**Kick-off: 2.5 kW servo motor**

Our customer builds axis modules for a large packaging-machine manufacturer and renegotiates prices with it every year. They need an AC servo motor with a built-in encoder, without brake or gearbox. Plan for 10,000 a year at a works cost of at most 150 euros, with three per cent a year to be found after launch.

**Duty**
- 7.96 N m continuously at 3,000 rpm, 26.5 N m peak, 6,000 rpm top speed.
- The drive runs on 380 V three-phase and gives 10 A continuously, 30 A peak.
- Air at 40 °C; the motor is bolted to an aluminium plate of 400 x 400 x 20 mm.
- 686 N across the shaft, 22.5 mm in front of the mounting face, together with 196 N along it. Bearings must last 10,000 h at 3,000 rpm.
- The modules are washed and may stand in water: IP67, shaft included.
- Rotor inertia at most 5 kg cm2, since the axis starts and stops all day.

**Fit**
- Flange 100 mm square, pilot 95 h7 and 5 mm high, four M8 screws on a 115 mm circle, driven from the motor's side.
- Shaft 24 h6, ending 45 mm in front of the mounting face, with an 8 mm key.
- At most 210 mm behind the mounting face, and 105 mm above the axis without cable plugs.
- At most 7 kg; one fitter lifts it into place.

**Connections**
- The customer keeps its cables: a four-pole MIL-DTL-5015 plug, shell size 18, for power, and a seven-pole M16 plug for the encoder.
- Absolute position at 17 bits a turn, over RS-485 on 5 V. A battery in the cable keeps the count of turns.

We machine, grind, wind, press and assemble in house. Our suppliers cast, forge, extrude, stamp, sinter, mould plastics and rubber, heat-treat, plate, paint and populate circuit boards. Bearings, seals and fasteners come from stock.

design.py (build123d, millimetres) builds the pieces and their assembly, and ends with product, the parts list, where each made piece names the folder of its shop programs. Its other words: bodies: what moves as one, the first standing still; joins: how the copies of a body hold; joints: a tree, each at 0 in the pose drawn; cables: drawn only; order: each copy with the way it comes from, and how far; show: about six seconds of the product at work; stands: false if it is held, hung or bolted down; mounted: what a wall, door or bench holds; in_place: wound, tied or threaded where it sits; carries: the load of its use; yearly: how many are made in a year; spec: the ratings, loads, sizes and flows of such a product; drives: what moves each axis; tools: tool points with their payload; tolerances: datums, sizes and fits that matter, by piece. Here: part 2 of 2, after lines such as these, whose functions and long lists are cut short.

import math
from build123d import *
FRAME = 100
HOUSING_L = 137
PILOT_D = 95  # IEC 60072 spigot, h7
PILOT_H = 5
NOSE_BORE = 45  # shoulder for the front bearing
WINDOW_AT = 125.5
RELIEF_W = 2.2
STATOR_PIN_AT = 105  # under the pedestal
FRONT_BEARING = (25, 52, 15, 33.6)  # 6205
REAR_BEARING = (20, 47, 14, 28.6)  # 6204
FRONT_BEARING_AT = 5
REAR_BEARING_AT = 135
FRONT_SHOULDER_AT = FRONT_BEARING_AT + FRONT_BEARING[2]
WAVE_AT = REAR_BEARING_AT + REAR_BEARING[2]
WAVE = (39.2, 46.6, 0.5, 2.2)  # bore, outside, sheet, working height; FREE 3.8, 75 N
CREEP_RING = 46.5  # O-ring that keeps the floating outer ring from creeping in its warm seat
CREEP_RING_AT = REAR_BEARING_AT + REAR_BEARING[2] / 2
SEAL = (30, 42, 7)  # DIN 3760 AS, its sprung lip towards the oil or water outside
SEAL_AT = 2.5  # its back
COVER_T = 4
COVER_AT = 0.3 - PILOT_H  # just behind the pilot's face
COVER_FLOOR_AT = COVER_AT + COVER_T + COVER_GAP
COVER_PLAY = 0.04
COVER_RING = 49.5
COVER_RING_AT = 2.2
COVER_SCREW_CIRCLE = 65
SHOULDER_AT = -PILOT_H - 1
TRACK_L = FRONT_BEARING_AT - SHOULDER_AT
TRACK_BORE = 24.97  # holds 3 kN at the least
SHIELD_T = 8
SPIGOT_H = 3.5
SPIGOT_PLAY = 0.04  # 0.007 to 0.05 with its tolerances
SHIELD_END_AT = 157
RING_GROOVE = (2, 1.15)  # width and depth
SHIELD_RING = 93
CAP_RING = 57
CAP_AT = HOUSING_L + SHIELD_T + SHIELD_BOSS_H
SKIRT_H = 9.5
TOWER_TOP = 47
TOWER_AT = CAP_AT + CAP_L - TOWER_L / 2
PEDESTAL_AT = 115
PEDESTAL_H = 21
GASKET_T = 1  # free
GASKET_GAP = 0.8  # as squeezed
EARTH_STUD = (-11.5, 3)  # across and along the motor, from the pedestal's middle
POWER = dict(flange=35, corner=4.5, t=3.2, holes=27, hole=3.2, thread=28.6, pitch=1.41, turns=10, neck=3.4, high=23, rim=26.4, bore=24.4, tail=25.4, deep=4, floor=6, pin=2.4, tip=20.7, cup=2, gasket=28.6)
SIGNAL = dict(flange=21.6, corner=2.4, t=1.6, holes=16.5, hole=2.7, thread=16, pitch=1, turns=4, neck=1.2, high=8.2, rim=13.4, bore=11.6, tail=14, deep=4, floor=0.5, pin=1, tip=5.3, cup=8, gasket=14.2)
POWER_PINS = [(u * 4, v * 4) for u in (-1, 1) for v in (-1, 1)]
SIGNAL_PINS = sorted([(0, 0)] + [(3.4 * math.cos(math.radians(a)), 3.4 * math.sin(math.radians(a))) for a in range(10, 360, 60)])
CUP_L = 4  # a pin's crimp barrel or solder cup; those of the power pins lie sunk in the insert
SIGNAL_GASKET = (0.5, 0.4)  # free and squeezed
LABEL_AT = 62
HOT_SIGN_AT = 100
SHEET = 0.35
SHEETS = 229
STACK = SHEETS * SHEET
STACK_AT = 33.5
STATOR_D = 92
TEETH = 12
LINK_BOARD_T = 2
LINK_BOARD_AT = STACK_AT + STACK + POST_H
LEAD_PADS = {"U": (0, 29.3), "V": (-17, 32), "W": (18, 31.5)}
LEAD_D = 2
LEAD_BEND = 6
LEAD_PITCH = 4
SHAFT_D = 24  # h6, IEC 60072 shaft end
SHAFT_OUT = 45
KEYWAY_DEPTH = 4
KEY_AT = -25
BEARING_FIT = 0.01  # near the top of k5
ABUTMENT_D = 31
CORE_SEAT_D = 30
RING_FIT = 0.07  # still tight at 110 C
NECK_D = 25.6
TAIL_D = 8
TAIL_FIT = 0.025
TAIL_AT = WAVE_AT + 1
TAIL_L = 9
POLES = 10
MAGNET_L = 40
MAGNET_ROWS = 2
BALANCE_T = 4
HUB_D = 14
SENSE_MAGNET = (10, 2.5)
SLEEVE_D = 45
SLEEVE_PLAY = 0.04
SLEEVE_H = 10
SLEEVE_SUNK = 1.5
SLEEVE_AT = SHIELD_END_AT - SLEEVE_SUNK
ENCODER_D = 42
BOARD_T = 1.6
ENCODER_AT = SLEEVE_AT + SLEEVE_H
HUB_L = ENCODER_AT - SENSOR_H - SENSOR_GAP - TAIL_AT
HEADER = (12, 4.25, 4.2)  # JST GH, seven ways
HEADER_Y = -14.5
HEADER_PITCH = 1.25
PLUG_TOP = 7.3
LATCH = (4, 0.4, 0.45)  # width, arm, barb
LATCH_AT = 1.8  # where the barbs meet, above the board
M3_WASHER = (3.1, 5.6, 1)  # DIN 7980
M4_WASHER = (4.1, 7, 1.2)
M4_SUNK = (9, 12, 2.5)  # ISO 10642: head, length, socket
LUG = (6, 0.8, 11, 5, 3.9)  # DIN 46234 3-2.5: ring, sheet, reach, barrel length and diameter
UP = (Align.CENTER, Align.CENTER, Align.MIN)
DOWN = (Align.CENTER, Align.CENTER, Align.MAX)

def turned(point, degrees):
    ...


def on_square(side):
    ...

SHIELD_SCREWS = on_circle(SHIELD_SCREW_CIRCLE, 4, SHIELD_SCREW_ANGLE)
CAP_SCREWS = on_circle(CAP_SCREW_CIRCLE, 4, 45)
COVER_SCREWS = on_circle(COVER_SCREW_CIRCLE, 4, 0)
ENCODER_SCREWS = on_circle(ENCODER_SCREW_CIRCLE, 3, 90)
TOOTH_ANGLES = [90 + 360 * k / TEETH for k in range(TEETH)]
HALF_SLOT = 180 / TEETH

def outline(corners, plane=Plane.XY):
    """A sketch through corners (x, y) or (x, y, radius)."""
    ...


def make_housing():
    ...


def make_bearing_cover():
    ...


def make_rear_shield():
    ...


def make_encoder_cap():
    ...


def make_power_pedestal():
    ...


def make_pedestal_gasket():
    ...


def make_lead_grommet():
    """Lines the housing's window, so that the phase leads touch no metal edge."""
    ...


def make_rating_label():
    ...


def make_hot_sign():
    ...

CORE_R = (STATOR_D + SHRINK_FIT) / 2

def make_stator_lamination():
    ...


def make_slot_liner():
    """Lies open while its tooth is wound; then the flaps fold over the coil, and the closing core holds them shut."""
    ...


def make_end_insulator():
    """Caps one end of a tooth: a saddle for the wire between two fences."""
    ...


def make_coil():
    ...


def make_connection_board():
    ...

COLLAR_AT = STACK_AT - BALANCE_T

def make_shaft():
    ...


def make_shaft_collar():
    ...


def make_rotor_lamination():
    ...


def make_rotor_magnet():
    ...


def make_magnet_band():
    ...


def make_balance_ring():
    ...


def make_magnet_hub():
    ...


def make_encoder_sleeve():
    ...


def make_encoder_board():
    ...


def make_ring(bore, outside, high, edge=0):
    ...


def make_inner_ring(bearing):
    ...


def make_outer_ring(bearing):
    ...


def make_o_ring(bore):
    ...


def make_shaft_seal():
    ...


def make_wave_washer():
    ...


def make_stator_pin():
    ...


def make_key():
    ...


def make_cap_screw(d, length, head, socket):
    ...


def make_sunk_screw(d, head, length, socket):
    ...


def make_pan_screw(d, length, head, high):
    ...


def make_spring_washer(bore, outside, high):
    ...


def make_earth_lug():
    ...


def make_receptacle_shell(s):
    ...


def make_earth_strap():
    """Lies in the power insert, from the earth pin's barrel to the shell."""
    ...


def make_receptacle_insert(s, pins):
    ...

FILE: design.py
def make_receptacle_pin(s):
    d = s["pin"]
    with BuildPart() as pin:
        with Locations((0, 0, -s["cup"])):
            Cylinder(d / 2, s["cup"] + s["tip"], align=UP)
            fillet(pin.edges().group_by(Axis.Z)[-1], 0.4 * d)
            Cylinder(0.7 * d, CUP_L, align=UP)
            Cylinder(0.48 * d, CUP_L - 0.5, align=UP, mode=Mode.SUBTRACT)
    return pin.part


def make_receptacle_gasket(s, thick):
    with BuildPart() as gasket:
        with BuildSketch():
            RectangleRounded(s["flange"] - 0.4, s["flange"] - 0.4, s["corner"])
            Circle(s["gasket"] / 2, mode=Mode.SUBTRACT)
            with Locations(*on_square(s["holes"])):
                Circle(s["hole"] / 2, mode=Mode.SUBTRACT)
        extrude(amount=thick)
    return gasket.part


def make_encoder_header():
    with BuildPart() as header:
        Box(*HEADER, align=UP)
        with Locations((0, 0, 1)):
            Box(HEADER[0] - 1.9, HEADER[1] - 1.3, HEADER[2], align=UP, mode=Mode.SUBTRACT)
        wall = -HEADER[1] / 2
        extrude(outline([(wall, LATCH_AT), (wall, LATCH_AT + 1.2), (wall - LATCH[2], LATCH_AT)], Plane.YZ), amount=LATCH[0] / 2, both=True)
    return header.part


def make_encoder_plug():
    with BuildPart() as plug:
        with Locations((0, 0, 1)):
            Box(HEADER[0] - 2, HEADER[1] - 1.4, PLUG_TOP - 1, align=UP)
        wall = -HEADER[1] / 2 - 0.05
        arm, hook = wall - LATCH[2], LATCH_AT - 0.05
        latch = [(wall + 1, PLUG_TOP), (arm - LATCH[1], PLUG_TOP), (arm - LATCH[1], hook - 0.9), (arm, hook - 0.9), (wall, hook), (arm, hook), (arm, PLUG_TOP - 0.8), (wall + 1, PLUG_TOP - 0.8)]
        extrude(outline(latch, Plane.YZ), amount=LATCH[0] / 2, both=True)
        with Locations((0, 0, PLUG_TOP)):
            with GridLocations(HEADER_PITCH, 1, len(SIGNAL_PINS), 1):
                Cylinder(0.45, 2, align=DOWN, mode=Mode.SUBTRACT)
    return plug.part


# ---------------------------------------------------------------- assembly

AXIS_Z = FRAME / 2
POWER_Z = FRAME + PEDESTAL_H + GASKET_GAP
SIGNAL_Z = AXIS_Z + TOWER_TOP + SIGNAL_GASKET[1]
EARTH_WAY = 150  # the lug's heading


def axial(x, place=(0, 0), turn=0):
    """Places a piece along the motor's axis."""
    return Location(Plane((x, place[0], AXIS_Z + place[1]), x_dir=(0, 1, 0), z_dir=(1, 0, 0))) * Rot(0, 0, turn)


def reversed_at(x, place=(0, 0), turn=0):
    """Places a piece along the axis, end for end; its own x stays."""
    return axial(x, place, turn) * Rot(180, 0, 0)


def upright(x, z, place=(0, 0)):
    """Places a piece on top of the motor."""
    return Location((x, 0, z), (0, 0, -90)) * Pos(*place)


if __name__ == "__main__":
    stator_lamination, rotor_lamination, liner, coil = make_stator_lamination(), make_rotor_lamination(), make_slot_liner(), make_coil()
    insulator, magnet, balance_ring, hot_sign = make_end_insulator(), make_rotor_magnet(), make_balance_ring(), make_hot_sign()
    m4_screw, m3_screw, sunk_screw = make_cap_screw(4, 16, 7, 3), make_cap_screw(3, 16, 5.5, 2.5), make_sunk_screw(4, *M4_SUNK)
    m4_washer, m3_washer = make_spring_washer(*M4_WASHER), make_spring_washer(*M3_WASHER)
    long_screw, tower_screw = make_pan_screw(3, 30, 5.6, 2.4), make_pan_screw(2.5, 8, 4.8, 2.1)
    power_pin, signal_pin = make_receptacle_pin(POWER), make_receptacle_pin(SIGNAL)
    earth = Pos(PEDESTAL_AT + EARTH_STUD[1], EARTH_STUD[0], FRAME)
    ring_rise = RING_GROOVE[1] / 2
    assembly = Compound(children=[
        axial(0) * make_housing(),  # Housing-1
        axial(0) * make_bearing_cover(),  # Bearing cover-1
        axial(HOUSING_L) * make_rear_shield(),  # Rear shield-1
        axial(CAP_AT) * make_encoder_cap(),  # Encoder cap-1
        upright(PEDESTAL_AT, FRAME) * make_power_pedestal(),  # Power pedestal-1
        upright(PEDESTAL_AT, FRAME - (GASKET_T - GASKET_GAP) / 2) * make_pedestal_gasket(),  # Pedestal gasket-1
        upright(WINDOW_AT, FRAME) * make_lead_grommet(),  # Lead grommet-1
        Location((LABEL_AT, -FRAME / 2, AXIS_Z), (90, 0, 0)) * make_rating_label(),  # Rating label-1
        *[Pos(HOT_SIGN_AT, 0, AXIS_Z) * Rot(0, 0, a) * Location((0, -FRAME / 2, 0), (90, 0, 0)) * hot_sign for a in (0, 180)],  # Hot-surface sign
        *[axial(STACK_AT + k * SHEET) * stator_lamination for k in range(SHEETS)],  # Stator lamination
        upright(STATOR_PIN_AT, FRAME) * make_stator_pin(),  # Stator pin-1
        *[place(STACK_AT + STACK / 2, turn=a + HALF_SLOT) * liner for place in (axial, reversed_at) for a in TOOTH_ANGLES],  # Slot liner
        *[place(x, turn=a) * insulator for place, x in ((reversed_at, STACK_AT), (axial, STACK_AT + STACK)) for a in TOOTH_ANGLES],  # End insulator
        *[axial(STACK_AT, turn=a) * coil for a in TOOTH_ANGLES],  # Coil
        axial(LINK_BOARD_AT) * make_connection_board(),  # Connection board-1
        axial(0) * make_shaft(),  # Shaft-1
        axial(SHOULDER_AT) * make_shaft_collar(),  # Shaft collar-1
        Pos(KEY_AT, 0, AXIS_Z + SHAFT_D / 2 - KEYWAY_DEPTH) * make_key(),  # Key-1
        *[axial(STACK_AT + k * SHEET) * rotor_lamination for k in range(SHEETS)],  # Rotor lamination
        *[axial(STACK_AT + row * MAGNET_L, turn=90 + 360 * k / POLES) * magnet for row in range(MAGNET_ROWS) for k in range(POLES)],  # Rotor magnet
        axial(STACK_AT) * make_magnet_band(),  # Magnet band-1
        axial(COLLAR_AT) * balance_ring,  # Balance ring-1
        reversed_at(STACK_AT + STACK + BALANCE_T) * balance_ring,  # Balance ring-2
        axial(FRONT_BEARING_AT) * make_inner_ring(FRONT_BEARING),  # Front bearing inner ring-1
        axial(FRONT_BEARING_AT) * make_outer_ring(FRONT_BEARING),  # Front bearing outer ring-1
        axial(REAR_BEARING_AT) * make_inner_ring(REAR_BEARING),  # Rear bearing inner ring-1
        axial(REAR_BEARING_AT) * make_outer_ring(REAR_BEARING),  # Rear bearing outer ring-1
        reversed_at(SEAL_AT) * make_shaft_seal(),  # Shaft seal-1
        axial(COVER_RING_AT) * make_o_ring(COVER_RING),  # Cover O-ring-1
        *[reversed_at(COVER_AT, p) * sunk_screw for p in COVER_SCREWS],  # Cover screw, thread lock
        axial(CREEP_RING_AT) * make_o_ring(CREEP_RING),  # Bearing O-ring-1
        axial(WAVE_AT) * make_wave_washer(),  # Wave spring washer-1
        axial(HOUSING_L + ring_rise) * make_o_ring(SHIELD_RING),  # Shield O-ring-1
        axial(CAP_AT - ring_rise) * make_o_ring(CAP_RING),  # Cap O-ring-1
        axial(TAIL_AT) * make_magnet_hub(),  # Magnet hub-1
        axial(TAIL_AT + HUB_L - SENSE_MAGNET[1]) * make_ring(0, *SENSE_MAGNET, 0.2),  # Encoder magnet-1
        axial(SLEEVE_AT) * make_encoder_sleeve(),  # Encoder sleeve-1
        axial(ENCODER_AT) * make_encoder_board(),  # Encoder board-1
        axial(ENCODER_AT + BOARD_T, (0, HEADER_Y)) * make_encoder_header(),  # Encoder header-1
        axial(ENCODER_AT + BOARD_T, (0, HEADER_Y)) * make_encoder_plug(),  # Encoder plug-1
        *[axial(ENCODER_AT + BOARD_T, p) * m3_screw for p in ENCODER_SCREWS],  # Encoder screw, thread lock
        *[axial(HOUSING_L + SHIELD_T, p) * m4_washer for p in SHIELD_SCREWS],  # Spring washer M4
        *[axial(HOUSING_L + SHIELD_T + M4_WASHER[2], p) * m4_screw for p in SHIELD_SCREWS],  # Shield screw
        *[axial(CAP_AT + SKIRT_H, p) * m3_washer for p in CAP_SCREWS],  # Spring washer M3
        *[axial(CAP_AT + SKIRT_H + M3_WASHER[2], p) * m3_screw for p in CAP_SCREWS],  # Cap screw
        earth * Rot(0, 0, EARTH_WAY) * make_earth_lug(),  # Earth lug-1
        earth * Pos(0, 0, LUG[1]) * m3_washer,  # Spring washer M3-5
        earth * Pos(0, 0, LUG[1] + M3_WASHER[2]) * make_pan_screw(3, 6, 5.6, 2.4),  # Earth screw-1
        upright(PEDESTAL_AT, POWER_Z - (GASKET_T + GASKET_GAP) / 2) * make_receptacle_gasket(POWER, GASKET_T),  # Power receptacle gasket-1
        upright(PEDESTAL_AT, POWER_Z) * make_receptacle_shell(POWER),  # Power receptacle shell-1
        upright(PEDESTAL_AT, POWER_Z) * make_receptacle_insert(POWER, POWER_PINS),  # Power receptacle insert-1
        upright(PEDESTAL_AT, POWER_Z) * make_earth_strap(),  # Power receptacle earth strap-1
        *[upright(PEDESTAL_AT, POWER_Z, p) * power_pin for p in POWER_PINS],  # Power receptacle pin
        *[upright(PEDESTAL_AT, POWER_Z + POWER["t"], p) * long_screw for p in on_square(POWER["holes"])],  # Pedestal screw, thread lock
        upright(TOWER_AT, SIGNAL_Z - sum(SIGNAL_GASKET) / 2) * make_receptacle_gasket(SIGNAL, SIGNAL_GASKET[0]),  # Encoder receptacle gasket-1
        upright(TOWER_AT, SIGNAL_Z) * make_receptacle_shell(SIGNAL),  # Encoder receptacle shell-1
        upright(TOWER_AT, SIGNAL_Z) * make_receptacle_insert(SIGNAL, SIGNAL_PINS),  # Encoder receptacle insert-1
        *[upright(TOWER_AT, SIGNAL_Z, p) * signal_pin for p in SIGNAL_PINS],  # Encoder receptacle pin
        *[upright(TOWER_AT, SIGNAL_Z + SIGNAL["t"], p) * tower_screw for p in on_square(SIGNAL["holes"])],  # Tower screw
    ])


# ---------------------------------------------------------------- wiring

SKY, FORWARD, REARWARD = Vector(0, 0, 1), Vector(-1, 0, 0), Vector(1, 0, 0)

# Each lead lies in a loop in the pedestal, so that its crimped pin is pushed home with the receptacle lifted 30 mm; along, across and up from the pedestal's foot
LOOPS = {
    "U": [(5.5, 2.5, 6.5), (2.5, 5.5, 7.5), (-3.5, 9, 10), (-8.5, 8, 9.5), (-7, -4.5, 12.5)],
    "V": [(6, -9, 9), (-10.5, -4.5, 7.5), (-6, 5.5, 12), (0, 9, 16), (8.5, 2, 11)],
    "W": [(8.5, -4.5, 10.5), (-0.5, -8.5, 11.5), (-7, -6, 8), (-14, 7, 10), (-4.5, 8, 12.5)],
    "earth": [(-8, 3, 6), (-4, 8.5, 6), (7, 4.5, 10.5), (2, -6, 8.5), (-7.5, 1, 7)],
}
POWER_CUPS = dict(zip(LOOPS, [(-4, -4), (4, -4), (4, 4), (-4, 4)]))
FOOT = Vector(PEDESTAL_AT, 0, FRAME)

# The encoder's harness lies in a fold, so that its plug is reached with the cap drawn off
HARNESS_RISE = 4
HARNESS_BEND = 6.5
HARNESS_FOLD = 15


def wire(d, colour, start, heading, points):
    """A wire that runs from point to point in tangent arcs."""
    way = [(start, heading)]
    for point in points:
        here, heading = way[-1]
        chord = (point - here).normalized()
        onward = 2 * chord.dot(heading) * chord - heading
        bulge = (heading - onward) * (point - here).length / (4 + 4 * chord.dot(heading))
        way += [((here + point) / 2 + bulge, chord), (point, onward)]
    return {"d": d, "finish": colour + " plastic", "through": [["frame", list(point), list(heading)] for point, heading in way]}


def loop(lead):
    """Round the pedestal, and straight up through the insert into a pin's barrel."""
    return [FOOT + p for p in LOOPS[lead]] + [FOOT + (*POWER_CUPS[lead], POWER_Z - FRAME - below) for below in (POWER["deep"], POWER["cup"])]


def phase_lead(phase, colour):
    """It leaves the board's open face square, turns back through the notch, and rises through the window."""
    y, z = LEAD_PADS[phase]
    lane, bend_at = LEAD_PITCH * round(y / LEAD_PADS["W"][0]), WINDOW_AT + LEAD_BEND
    out, back = Vector(bend_at, y, AXIS_Z + z), Vector(bend_at, lane, AXIS_Z + LEAD_PADS["U"][1] + 2 * LEAD_BEND)
    pad, up = Vector(LINK_BOARD_AT + LINK_BOARD_T, y, out.Z), Vector(WINDOW_AT, lane, back.Z + LEAD_BEND)
    return wire(LEAD_D, colour, pad, REARWARD, [out, back, up, Vector(WINDOW_AT, lane, FRAME), *loop(phase)])


def earth_lead():
    way = Vector(*turned((1, 0), EARTH_WAY))
    return wire(LEAD_D, "green", FOOT + (EARTH_STUD[1], EARTH_STUD[0], LUG[4] / 2) + way * LUG[2], way, loop("earth"))


def signal_wire(k, colour):
    side, r, (y, x) = (k - 3) * HEADER_PITCH, HARNESS_BEND, SIGNAL_PINS[k]
    plug = Vector(ENCODER_AT + BOARD_T + PLUG_TOP, side, AXIS_Z + HEADER_Y)
    fold = [(side, 0), (r, r - side), (HARNESS_FOLD, r - side), (HARNESS_FOLD + r + side, 2 * r), (HARNESS_FOLD, 3 * r + side), (r, 3 * r + side), (side, 4 * r)]
    points = [Vector(plug.X + HARNESS_RISE, across, plug.Z + HARNESS_RISE + up) for across, up in fold]
    cup = Vector(TOWER_AT - x, y, SIGNAL_Z - SIGNAL["cup"])
    return wire(0.8, colour, plug, REARWARD, [*points, (points[-1] + cup) / 2, cup])


def copies(name, count, first=1):
    return [f"{name}-{k}" for k in range(first, first + count)]


def put(what, way, travel):
    return {"put": [what] if isinstance(what, str) else what, "from": list(way), "travel": travel}


def each(names, way, travel):
    return [put(name, way, travel) for name in names]


def bought(name, finish, **more):
    return {"bought": name, "finish": finish, **more}


def length(r, z):
    return {"at": [r, 0, z], "place": LENGTH}


def made(folder, material, finish, **more):
    return {"folder": folder, "material": material, "finish": finish, **more}


STATOR_SHEETS, ROTOR_SHEETS, COILS, LINERS = copies("Stator lamination", SHEETS), copies("Rotor lamination", SHEETS), copies("Coil", TEETH), copies("Slot liner", 2 * TEETH)
INSULATORS, MAGNETS = copies("End insulator", 2 * TEETH), copies("Rotor magnet", MAGNET_ROWS * POLES)
POWER_UNIT = ["Power receptacle shell-1", "Power receptacle insert-1", *copies("Power receptacle pin", len(POWER_PINS)), "Power receptacle earth strap-1"]
SIGNAL_UNIT = ["Encoder receptacle shell-1", "Encoder receptacle insert-1", *copies("Encoder receptacle pin", len(SIGNAL_PINS))]
POWER_NAME = "box receptacle 18-10P to MIL-DTL-5015, 4 crimp pins, earth pin bonded to the shell, 500 V, 23 A lasting, sealed"
SIGNAL_NAME = "flange receptacle M16 x 1, 7 pins, 5 A, sealed"
LENGTH = 0.05  # plus or minus, from a piece's first datum
K5 = [0.002 - BEARING_FIT, 0.011 - BEARING_FIT]
BLACK, MATT = "#1d1d20 paint", "#2f2f34 plastic"

product = {
    "name": "AC servo motor 2.5 kW, 100 mm frame, with 17-bit absolute encoder",
    "yearly": 10000,
    "pieces": {
        "Housing": made("housing", "aluminium A356", BLACK),
        "Bearing cover": made("bearing_cover", "aluminium A380", "aluminium"),
        "Rear shield": made("rear_shield", "aluminium A380", BLACK),
        "Encoder cap": made("encoder_cap", "PBT-GF30", MATT),
        "Power pedestal": made("power_pedestal", "aluminium A380", BLACK),
        "Pedestal gasket": made("pedestal_gasket", "rubber FKM", "black rubber"),
        "Lead grommet": made("lead_grommet", "rubber FKM", "black rubber"),
        "Rating label": made("rating_label", "PET", "#34363b plastic"),
        "Stator lamination": made("stator_lamination", "electrical steel M270-35A", "steel"),
        # The liners are class F laminate, polyester film between aramid paper; named by their film
        "Slot liner": made("slot_liner", "PET", "white plastic", flexible=True),
        "End insulator": made("end_insulator", "PPS-GF40", "#e6dfc8 plastic"),
        "Coil": made("coil", "copper", "copper", flexible=True),
        "Connection board": made("connection_board", "FR4", "green plastic"),
        "Shaft": made("shaft", "steel C45", "bright steel"),
        "Shaft collar": made("shaft_collar", "stainless steel 420", "bright steel"),
        "Rotor lamination": made("rotor_lamination", "electrical steel M270-35A", "steel"),
        "Balance ring": made("balance_ring", "aluminium 6061-T6", "aluminium"),
        "Magnet hub": made("magnet_hub", "brass C360", "brass"),
        "Encoder sleeve": made("encoder_sleeve", "free-cutting steel 11SMnPb30", "zinc steel"),
        "Encoder board": made("encoder_board", "FR4", "green plastic"),
        # Neighbouring poles are magnetised opposite ways; both kinds stand under one name
        "Rotor magnet": bought("sintered NdFeB loaf magnet N42SH, 40 x 13.2 x 3.7, nickel plated", "nickel", material="neodymium", grams=13.5),
        "Magnet band": bought("aramid banding tape 0.2 mm, epoxy impregnated", "#c9a227 plastic", material="aramid fibre", grams=3.5),
        "Encoder magnet": bought("disc magnet 10 x 2.5, N35SH, magnetised across", "nickel", material="neodymium", grams=1.5),
        "Key": bought("parallel key DIN6885 A 8 x 7 x 32, steel C45", "bright steel", material="steel C45", grams=13.3),
        # Both bearings are ordered 2Z/C3: steel shields, clearance C3, and filled for life with polyurea grease for 160 C; named by their size
        "Front bearing inner ring": bought("BEARING 6205", "bright steel", grams=40),
        "Front bearing outer ring": bought("BEARING 6205", "bright steel", grams=88),
        "Rear bearing inner ring": bought("BEARING 6204", "bright steel", grams=32),
        "Rear bearing outer ring": bought("BEARING 6204", "bright steel", grams=74),
        "Shaft seal": bought("rotary shaft seal 30 x 42 x 7, type AS, FKM, stainless spring", "#4a2c22 rubber", material="rubber FKM", grams=8),
        "Stator pin": bought("round head grooved pin ISO 8746 3 x 6", "bright steel", material="free-cutting steel 11SMnPb30", grams=0.5),
        "Wave spring washer": bought("wave spring washer for bearing 6204, 46.6 x 39.2 x 0.5, 75 N", "bright steel", material="spring steel", grams=2, flexible=True),
        "Shield O-ring": bought("ORING 93x1.5", "black rubber", material="rubber FKM"),
        "Cap O-ring": bought("ORING 57x1.5", "black rubber", material="rubber FKM"),
        "Cover O-ring": bought("ORING 49.5x1.5", "black rubber", material="rubber FKM"),
        "Bearing O-ring": bought("ORING 46.5x1.5", "black rubber", material="rubber FKM"),
        "Encoder header": bought("board socket JST GH BM07B-GHS-TBT, 7 ways, keyed", "#e9e2cf plastic", material="PA6-GF30", grams=0.3),
        "Encoder plug": bought("latching plug JST GHR-07V-S, 7 ways, keyed", "white plastic", material="PBT-GF30", grams=0.2),
        "Earth lug": bought("crimp ring terminal DIN 46234 3-2.5, earth", "tin", material="copper, tinned", grams=0.6),
        "Earth screw": bought("ISO7045 M3x6", "zinc steel"),
        "Encoder screw, thread lock": bought("ISO4762 M3x16", "blackened steel"),
        "Cap screw": bought("ISO4762 M3x16", "blackened steel"),
        "Shield screw": bought("ISO4762 M4x16", "blackened steel"),
        "Cover screw, thread lock": bought("ISO10642 M4x12", "zinc steel"),
        # The O-ring in a groove under each head is drawn as part of the screw
        "Pedestal screw, thread lock": bought("self-sealing pan head screw M3 x 30, ISO 7045 head with FKM O-ring", "blackened steel", material="bolt steel 23MnB4", grams=1.7,
                                              threads=[{"male": True, "d": 3, "pitch": 0.5, "from": [0, 0, -1], "to": [0, 0, -30]}]),
        "Tower screw": bought("TAPPING 2.5x8", "blackened steel"),
        "Spring washer M3": bought("spring lock washer M3, DIN 7980, square section, 3.1 x 5.6 x 1", "blackened steel", material="spring steel", grams=0.1),
        "Spring washer M4": bought("spring lock washer M4, DIN 7980, square section, 4.1 x 7 x 1.2", "blackened steel", material="spring steel", grams=0.2),
        "Power receptacle shell": bought(POWER_NAME, BLACK, material="aluminium A380", grams=19),
        "Power receptacle insert": bought(POWER_NAME, "black plastic", material="PBT-GF30 V0", grams=7),
        "Power receptacle pin": bought(POWER_NAME, "silver", material="brass C360", grams=1.1),
        "Power receptacle earth strap": bought(POWER_NAME, "silver", material="phosphor bronze", grams=0.06),
        "Power receptacle gasket": bought("flange gasket for shell size 18, 1 mm", "black rubber", material="rubber FKM", grams=0.8),
        "Encoder receptacle shell": bought(SIGNAL_NAME, BLACK, material="zinc", grams=8),
        "Encoder receptacle insert": bought(SIGNAL_NAME, "black plastic", material="PBT-GF30 V0", grams=0.8),
        "Encoder receptacle pin": bought(SIGNAL_NAME, "gold", material="brass C360", grams=0.1),
        "Encoder receptacle gasket": bought("flange gasket for M16 receptacle, 0.5 mm", "black rubber", material="rubber FKM", grams=0.2),
        "Hot-surface sign": bought("hot-surface sign ISO 7010-W017, side 25 mm, printed polyester, self-adhesive, for 150 C", "#f5c400 plastic", material="PET", grams=0.04),
    },
    "bodies": {
        "frame": ["Housing-1"],
        "rotor": ["Shaft-1", "Key-1", *ROTOR_SHEETS, *MAGNETS, "Magnet band-1", *copies("Balance ring", 2), "Front bearing inner ring-1", "Rear bearing inner ring-1", "Shaft collar-1", "Magnet hub-1", "Encoder magnet-1"],
    },
    "joins": [
        *[[a, b, "crimp"] for sheets in (STATOR_SHEETS, ROTOR_SHEETS) for a, b in zip(sheets, sheets[1:])],  # interlocked in the die
        *[[sheet, "Housing-1", "press"] for sheet in STATOR_SHEETS[math.ceil(RELIEF_W / SHEET)::20]],
        ["Stator pin-1", "Housing-1", "press"],
        *[[liner, STATOR_SHEETS[SHEETS // 2], "glue"] for liner in LINERS],
        *[[insulator, STATOR_SHEETS[0 if k < TEETH else -1], "glue"] for k, insulator in enumerate(INSULATORS)],
        *[[coil, liner, "glue"] for coil, liner in zip(COILS, LINERS)],
        *[[coil, "Connection board-1", "solder"] for coil in COILS],
        *[[sheet, "Shaft-1", "glue"] for sheet in ROTOR_SHEETS],  # retaining compound
        *[[ring, "Shaft-1", "press"] for ring in ("Balance ring-1", "Balance ring-2", "Front bearing inner ring-1", "Rear bearing inner ring-1", "Shaft collar-1", "Magnet hub-1", "Key-1")],
        *[[magnet, ROTOR_SHEETS[(2 * (k // POLES) + 1) * SHEETS // (2 * MAGNET_ROWS)], "glue"] for k, magnet in enumerate(MAGNETS)],
        *[["Magnet band-1", magnet, "glue"] for magnet in MAGNETS],
        ["Encoder magnet-1", "Magnet hub-1", "glue"],
        ["Shaft seal-1", "Bearing cover-1", "press"],
        ["Lead grommet-1", "Housing-1", "press"],
        ["Rating label-1", "Housing-1", "glue"],
        *[[sign, "Housing-1", "glue"] for sign in copies("Hot-surface sign", 2)],
        ["Encoder header-1", "Encoder board-1", "solder"],
        ["Encoder plug-1", "Encoder header-1", "snap"],
        *[[unit[1], unit[0], "glue"] for unit in (POWER_UNIT, SIGNAL_UNIT)],
        *[[pin, unit[1], "press"] for unit in (POWER_UNIT, SIGNAL_UNIT) for pin in unit if " pin-" in pin],
    ],
    "joints": [{"name": "shaft", "type": "hinge", "on": "frame", "moves": "rotor", "at": [0, 0, AXIS_Z], "axis": [1, 0, 0]}],
    "tools": [{"on": "Shaft-1", "at": [-SHAFT_OUT / 2, 0, AXIS_Z], "payload_kg": 70}],
    "drives": [{"joint": "shaft", "by": ["Coil-1", "Rotor magnet-1"], "rated": 7.96, "peak": 26.5, "speed": 36000, "brake": False}],  # 6,000 rpm at most, rated torque up to 3,000
    # Rails, all from the drive in its cabinet:
    #   earth: power receptacle, 1.5 mm2 lead, lug on the housing; the earth pin's strap bonds the shell, which also seats on bare metal of the pedestal, and that on the housing
    #   5 V, 0.1 A, with RS-485 pair, 3.6 V battery pair and screen: encoder receptacle, seven wires, plug, encoder board
    # There is no brake or fan; fuses and overload cut-out are the drive's, and the emergency stop opens its supply contactor.
    # The phase leads are soldered to the board and get their crimp pins before the stator goes in; they point to the rear meanwhile.
    # From the open end of the housing they are then turned through the notch and the bare window, and only then is the grommet threaded over them and pressed in;
    # their pins are pushed into the receptacle before the pedestal closes;
    # the harness comes on the encoder receptacle and is plugged in just before the cap closes. The order leaves the wires out
    "cables": [
        phase_lead("U", "red"), phase_lead("V", "white"), phase_lead("W", "black"), earth_lead(),
        *[signal_wire(k, colour) for k, colour in enumerate(("grey", "white", "brown", "purple", "blue", "black", "red"))],
    ],
    "order": [
        {"group": "stator", "steps": [
            {"put": STATOR_SHEETS[:1]}, *each(STATOR_SHEETS[1:], REARWARD, 5),
            {"put": LINERS[:TEETH], "in_place": "opened"}, {"put": LINERS[TEETH:], "in_place": "opened"},  # the film is laid open on the opened core, and folded shut round the coil
            put(INSULATORS[:TEETH], FORWARD, 12), put(INSULATORS[TEETH:], REARWARD, 12),
            {"put": COILS, "in_place": "wound"}, put("Connection board-1", REARWARD, 10)]},
        {"group": "core", "steps": [{"put": ROTOR_SHEETS[:1]}, *each(ROTOR_SHEETS[1:], REARWARD, 5)]},
        {"group": "housing", "steps": [
            {"put": ["Housing-1"]}, put("Stator pin-1", SKY, 10), put("@stator", REARWARD, 125), put("Lead grommet-1", SKY, 10),
            put(["Front bearing inner ring-1", "Front bearing outer ring-1"], FORWARD, 30)]},
        # The shaft stands on the press's anvil, output end down, while the rotor is built on it.
        {"put": ["Shaft-1"]}, *each(["Balance ring-1", "@core"], REARWARD, 135),
        put(MAGNETS[:POLES], REARWARD, 130), put(MAGNETS[POLES:], REARWARD, 90), put("Balance ring-2", REARWARD, 50), {"put": ["Magnet band-1"], "in_place": "wound"},
        put(["Rear bearing inner ring-1", "Rear bearing outer ring-1"], REARWARD, 30), put("Magnet hub-1", REARWARD, 15),
        # Turned over, it stands in a tube that clears the hub and bears on the rear inner ring; the housing comes down on guides, and the ram presses on the front inner ring and the collar.
        put("@housing", FORWARD, 190), put("Shaft collar-1", FORWARD, 55),
        {"group": "cover", "steps": [{"put": ["Bearing cover-1"]}, put("Shaft seal-1", FORWARD, 10), put("Cover O-ring-1", REARWARD, 10)]},
        put("@cover", FORWARD, 55), put(copies("Cover screw, thread lock", 4), FORWARD, 15),
        {"group": "shield", "steps": [{"put": ["Rear shield-1"]}, put("Wave spring washer-1", FORWARD, 25), put("Bearing O-ring-1", FORWARD, 12), put("Shield O-ring-1", FORWARD, 10)]},
        put("@shield", REARWARD, 30),
        put(copies("Spring washer M4", 4), REARWARD, 20), put(copies("Shield screw", 4), REARWARD, 20),
        put("Key-1", SKY, 10),
        *each(["Earth lug-1", "Spring washer M3-5", "Earth screw-1"], SKY, 10),
        put("Pedestal gasket-1", SKY, 10), put("Power pedestal-1", SKY, 10), put("Power receptacle gasket-1", SKY, 10),
        put(POWER_UNIT, SKY, 15), put(copies("Pedestal screw, thread lock", 4), SKY, 35),
        put("Encoder magnet-1", REARWARD, 5), put("Encoder sleeve-1", REARWARD, 15),
        {"group": "encoder", "steps": [{"put": ["Encoder board-1"]}, put("Encoder header-1", REARWARD, 5)]},
        put("@encoder", REARWARD, 10), put(copies("Encoder screw, thread lock", 3), REARWARD, 20), put("Encoder plug-1", REARWARD, 10),
        put("Cap O-ring-1", REARWARD, 30),

        {"group": "cap", "steps": [{"put": ["Encoder cap-1"]}, put("Encoder receptacle gasket-1", SKY, 5), put(SIGNAL_UNIT, SKY, 12), put(copies("Tower screw", 4), SKY, 12)]},
        put("@cap", REARWARD, 35),
        put(copies("Spring washer M3", 4), REARWARD, 35), put(copies("Cap screw", 4), REARWARD, 45),
        put("Rating label-1", (0, -1, 0), 5),
        put("Hot-surface sign-1", (0, -1, 0), 5), put("Hot-surface sign-2", (0, 1, 0), 5),
    ],
    "show": [{"move": {"shaft": 90}, "seconds": 1}, {"move": {"shaft": -90}, "seconds": 1}, {"move": {"shaft": 1080}, "seconds": 3, "steady": True}, {"move": {"shaft": 1440}, "seconds": 1}],
    # The lengths that set the wave washer's room (2.2 within 0.3), the cover's gap and the sensor's gap are each held to LENGTH.
    "tolerances": {
        "Housing": {"general": "ISO 2768-mK", "datums": [[*turned((FRAME / 2 + 3, 0), 30), 0], [PILOT_D / 2, 0, -PILOT_H / 2]], "features": [
            {"at": [PILOT_D / 2, 0, -PILOT_H / 2], "size": "h7", "ra": 1.6},
            {"at": [FRONT_BEARING[1] / 2, 0, FRONT_BEARING_AT + FRONT_BEARING[2] / 2], "size": "H7", "position": 0.03, "ra": 0.8},
            {"at": [STATOR_D / 2, 0, STACK_AT + STACK / 2], "size": [-0.022, 0], "position": 0.04, "ra": 1.6},
            length(NOSE_BORE / 2 + 2, FRONT_SHOULDER_AT), length(COVER_SCREW_CIRCLE / 2 - 4, COVER_FLOOR_AT), length(FRAME / 2 - 2, HOUSING_L)]},
        "Bearing cover": {"general": "ISO 2768-mK", "datums": [[NOSE_BORE / 2 + 1.5, 0, FRONT_BEARING_AT], [(FRONT_BEARING[1] - COVER_PLAY) / 2, 0, COVER_FLOOR_AT + 1]], "features": [
            {"at": [(FRONT_BEARING[1] - COVER_PLAY) / 2, 0, COVER_FLOOR_AT + 1], "size": "js7"},
            {"at": [SEAL[1] / 2, 0, 0], "size": "H8", "position": 0.05, "ra": 1.6}, length(COVER_SCREW_CIRCLE / 2 - 4, COVER_AT + COVER_T)]},
        "Rear shield": {"general": "ISO 2768-mK", "datums": [[*turned((FRAME / 2 + 3, 0), 30), 0], [(STATOR_D - SPIGOT_PLAY) / 2, 0, -SPIGOT_H / 2]], "features": [
            {"at": [(STATOR_D - SPIGOT_PLAY) / 2, 0, -SPIGOT_H / 2], "size": "js6", "ra": 1.6},
            {"at": [REAR_BEARING[1] / 2, 0, 0], "size": "H7", "position": 0.03, "ra": 0.8},
            {"at": [SLEEVE_D / 2, 0, SHIELD_END_AT - HOUSING_L - SLEEVE_SUNK / 2], "size": "H7", "position": 0.04},
            length(WAVE[0] / 2 + 1, WAVE_AT + WAVE[3] - HOUSING_L), length(SLEEVE_D / 2 - 2, SLEEVE_AT - HOUSING_L)]},
        "Stator lamination": {"general": "ISO 2768-mK", "features": [{"at": [CORE_R, 0, SHEET / 2], "size": [0, 0.04]}]},  # ground on the closed core, from a mandrel in its bore
        "Shaft": {"general": "ISO 2768-mK", "datums": [[ABUTMENT_D / 2 - 1, 0, FRONT_SHOULDER_AT], [FRONT_BEARING[0] / 2, 0, FRONT_BEARING_AT + FRONT_BEARING[2] / 2]], "features": [
            {"at": [SHAFT_D / 2, 0, KEY_AT], "size": "h6", "position": 0.02, "ra": 0.8},
            {"at": [(FRONT_BEARING[0] + BEARING_FIT) / 2, 0, FRONT_BEARING_AT + FRONT_BEARING[2] / 2], "size": K5, "ra": 0.4},
            {"at": [(REAR_BEARING[0] + BEARING_FIT) / 2, 0, REAR_BEARING_AT + REAR_BEARING[2] / 2], "size": K5, "position": 0.02, "ra": 0.4},
            {"at": [(CORE_SEAT_D + RING_FIT) / 2, 0, STACK_AT + STACK / 2], "size": "js5", "position": 0.02},
            {"at": [(TAIL_D + TAIL_FIT) / 2, 0, TAIL_AT + TAIL_L / 2], "size": "js5", "position": 0.02},
            length(NECK_D / 2 - 1, REAR_BEARING_AT), length(HUB_D / 2 - 1, TAIL_AT)]},
        "Shaft collar": {"general": "ISO 2768-mK", "datums": [[SEAL[0] / 2 - 1, 0, TRACK_L], [TRACK_BORE / 2, 0, TRACK_L / 2]], "features": [
            {"at": [TRACK_BORE / 2, 0, TRACK_L / 2], "size": "JS6"}, {"at": [SEAL[0] / 2, 0, TRACK_L / 2], "size": "h9", "position": 0.02, "ra": 0.4}]},
        "Balance ring": {"general": "ISO 2768-mK", "features": [{"at": [CORE_SEAT_D / 2, 0, BALANCE_T / 2], "size": "H7"}]},
        "Magnet hub": {"general": "ISO 2768-mK", "datums": [[HUB_D / 2 - 1, 0, 0], [TAIL_D / 2, 0, TAIL_L / 2]], "features": [
            {"at": [TAIL_D / 2, 0, TAIL_L / 2], "size": "H6"}, length(TAIL_D / 2 + 0.5, HUB_L - SENSE_MAGNET[1])]},
        "Encoder sleeve": {"general": "ISO 2768-mK", "datums": [[SLEEVE_D / 2 - 2, 0, 0], [(SLEEVE_D - SLEEVE_PLAY) / 2, 0, SLEEVE_SUNK]], "features": [
            {"at": [(SLEEVE_D - SLEEVE_PLAY) / 2, 0, SLEEVE_SUNK], "size": "h7"}, length(ENCODER_D / 2 - 1, SLEEVE_H)]},
    },
    "carries": [{"on": ["Shaft-1"], "newtons": 686}],
    "stands": False,
    "mounted": ["Housing-1"],
    # At rated load in air of 40 C, on a 400 x 400 x 20 aluminium plate, it loses 165 W: the housing reaches 110 C and the class F winding 135 C at most.
    # The manual calls for a guard, open to the air, wherever the module leaves the motor within reach.
    # "ambient" is the air round its boards and "celsius" that of its own parts, from cold storage to rated load
    "spec": {"grams": 6300, "volts": 380, "watts": 2500, "ip": 67, "rpm": 3000, "ambient": 100, "celsius": [-20, 110], "size": [231, 100, 145], "mates": [["Housing-1", "PCD 115"]],
             "loads": [{"joint": "shaft", "newton_metres": 26.5}, {"on": "Shaft-1", "newtons": 196, "way": [1, 0, 0], "at": [-SHAFT_OUT, 0, AXIS_Z]}]},
}
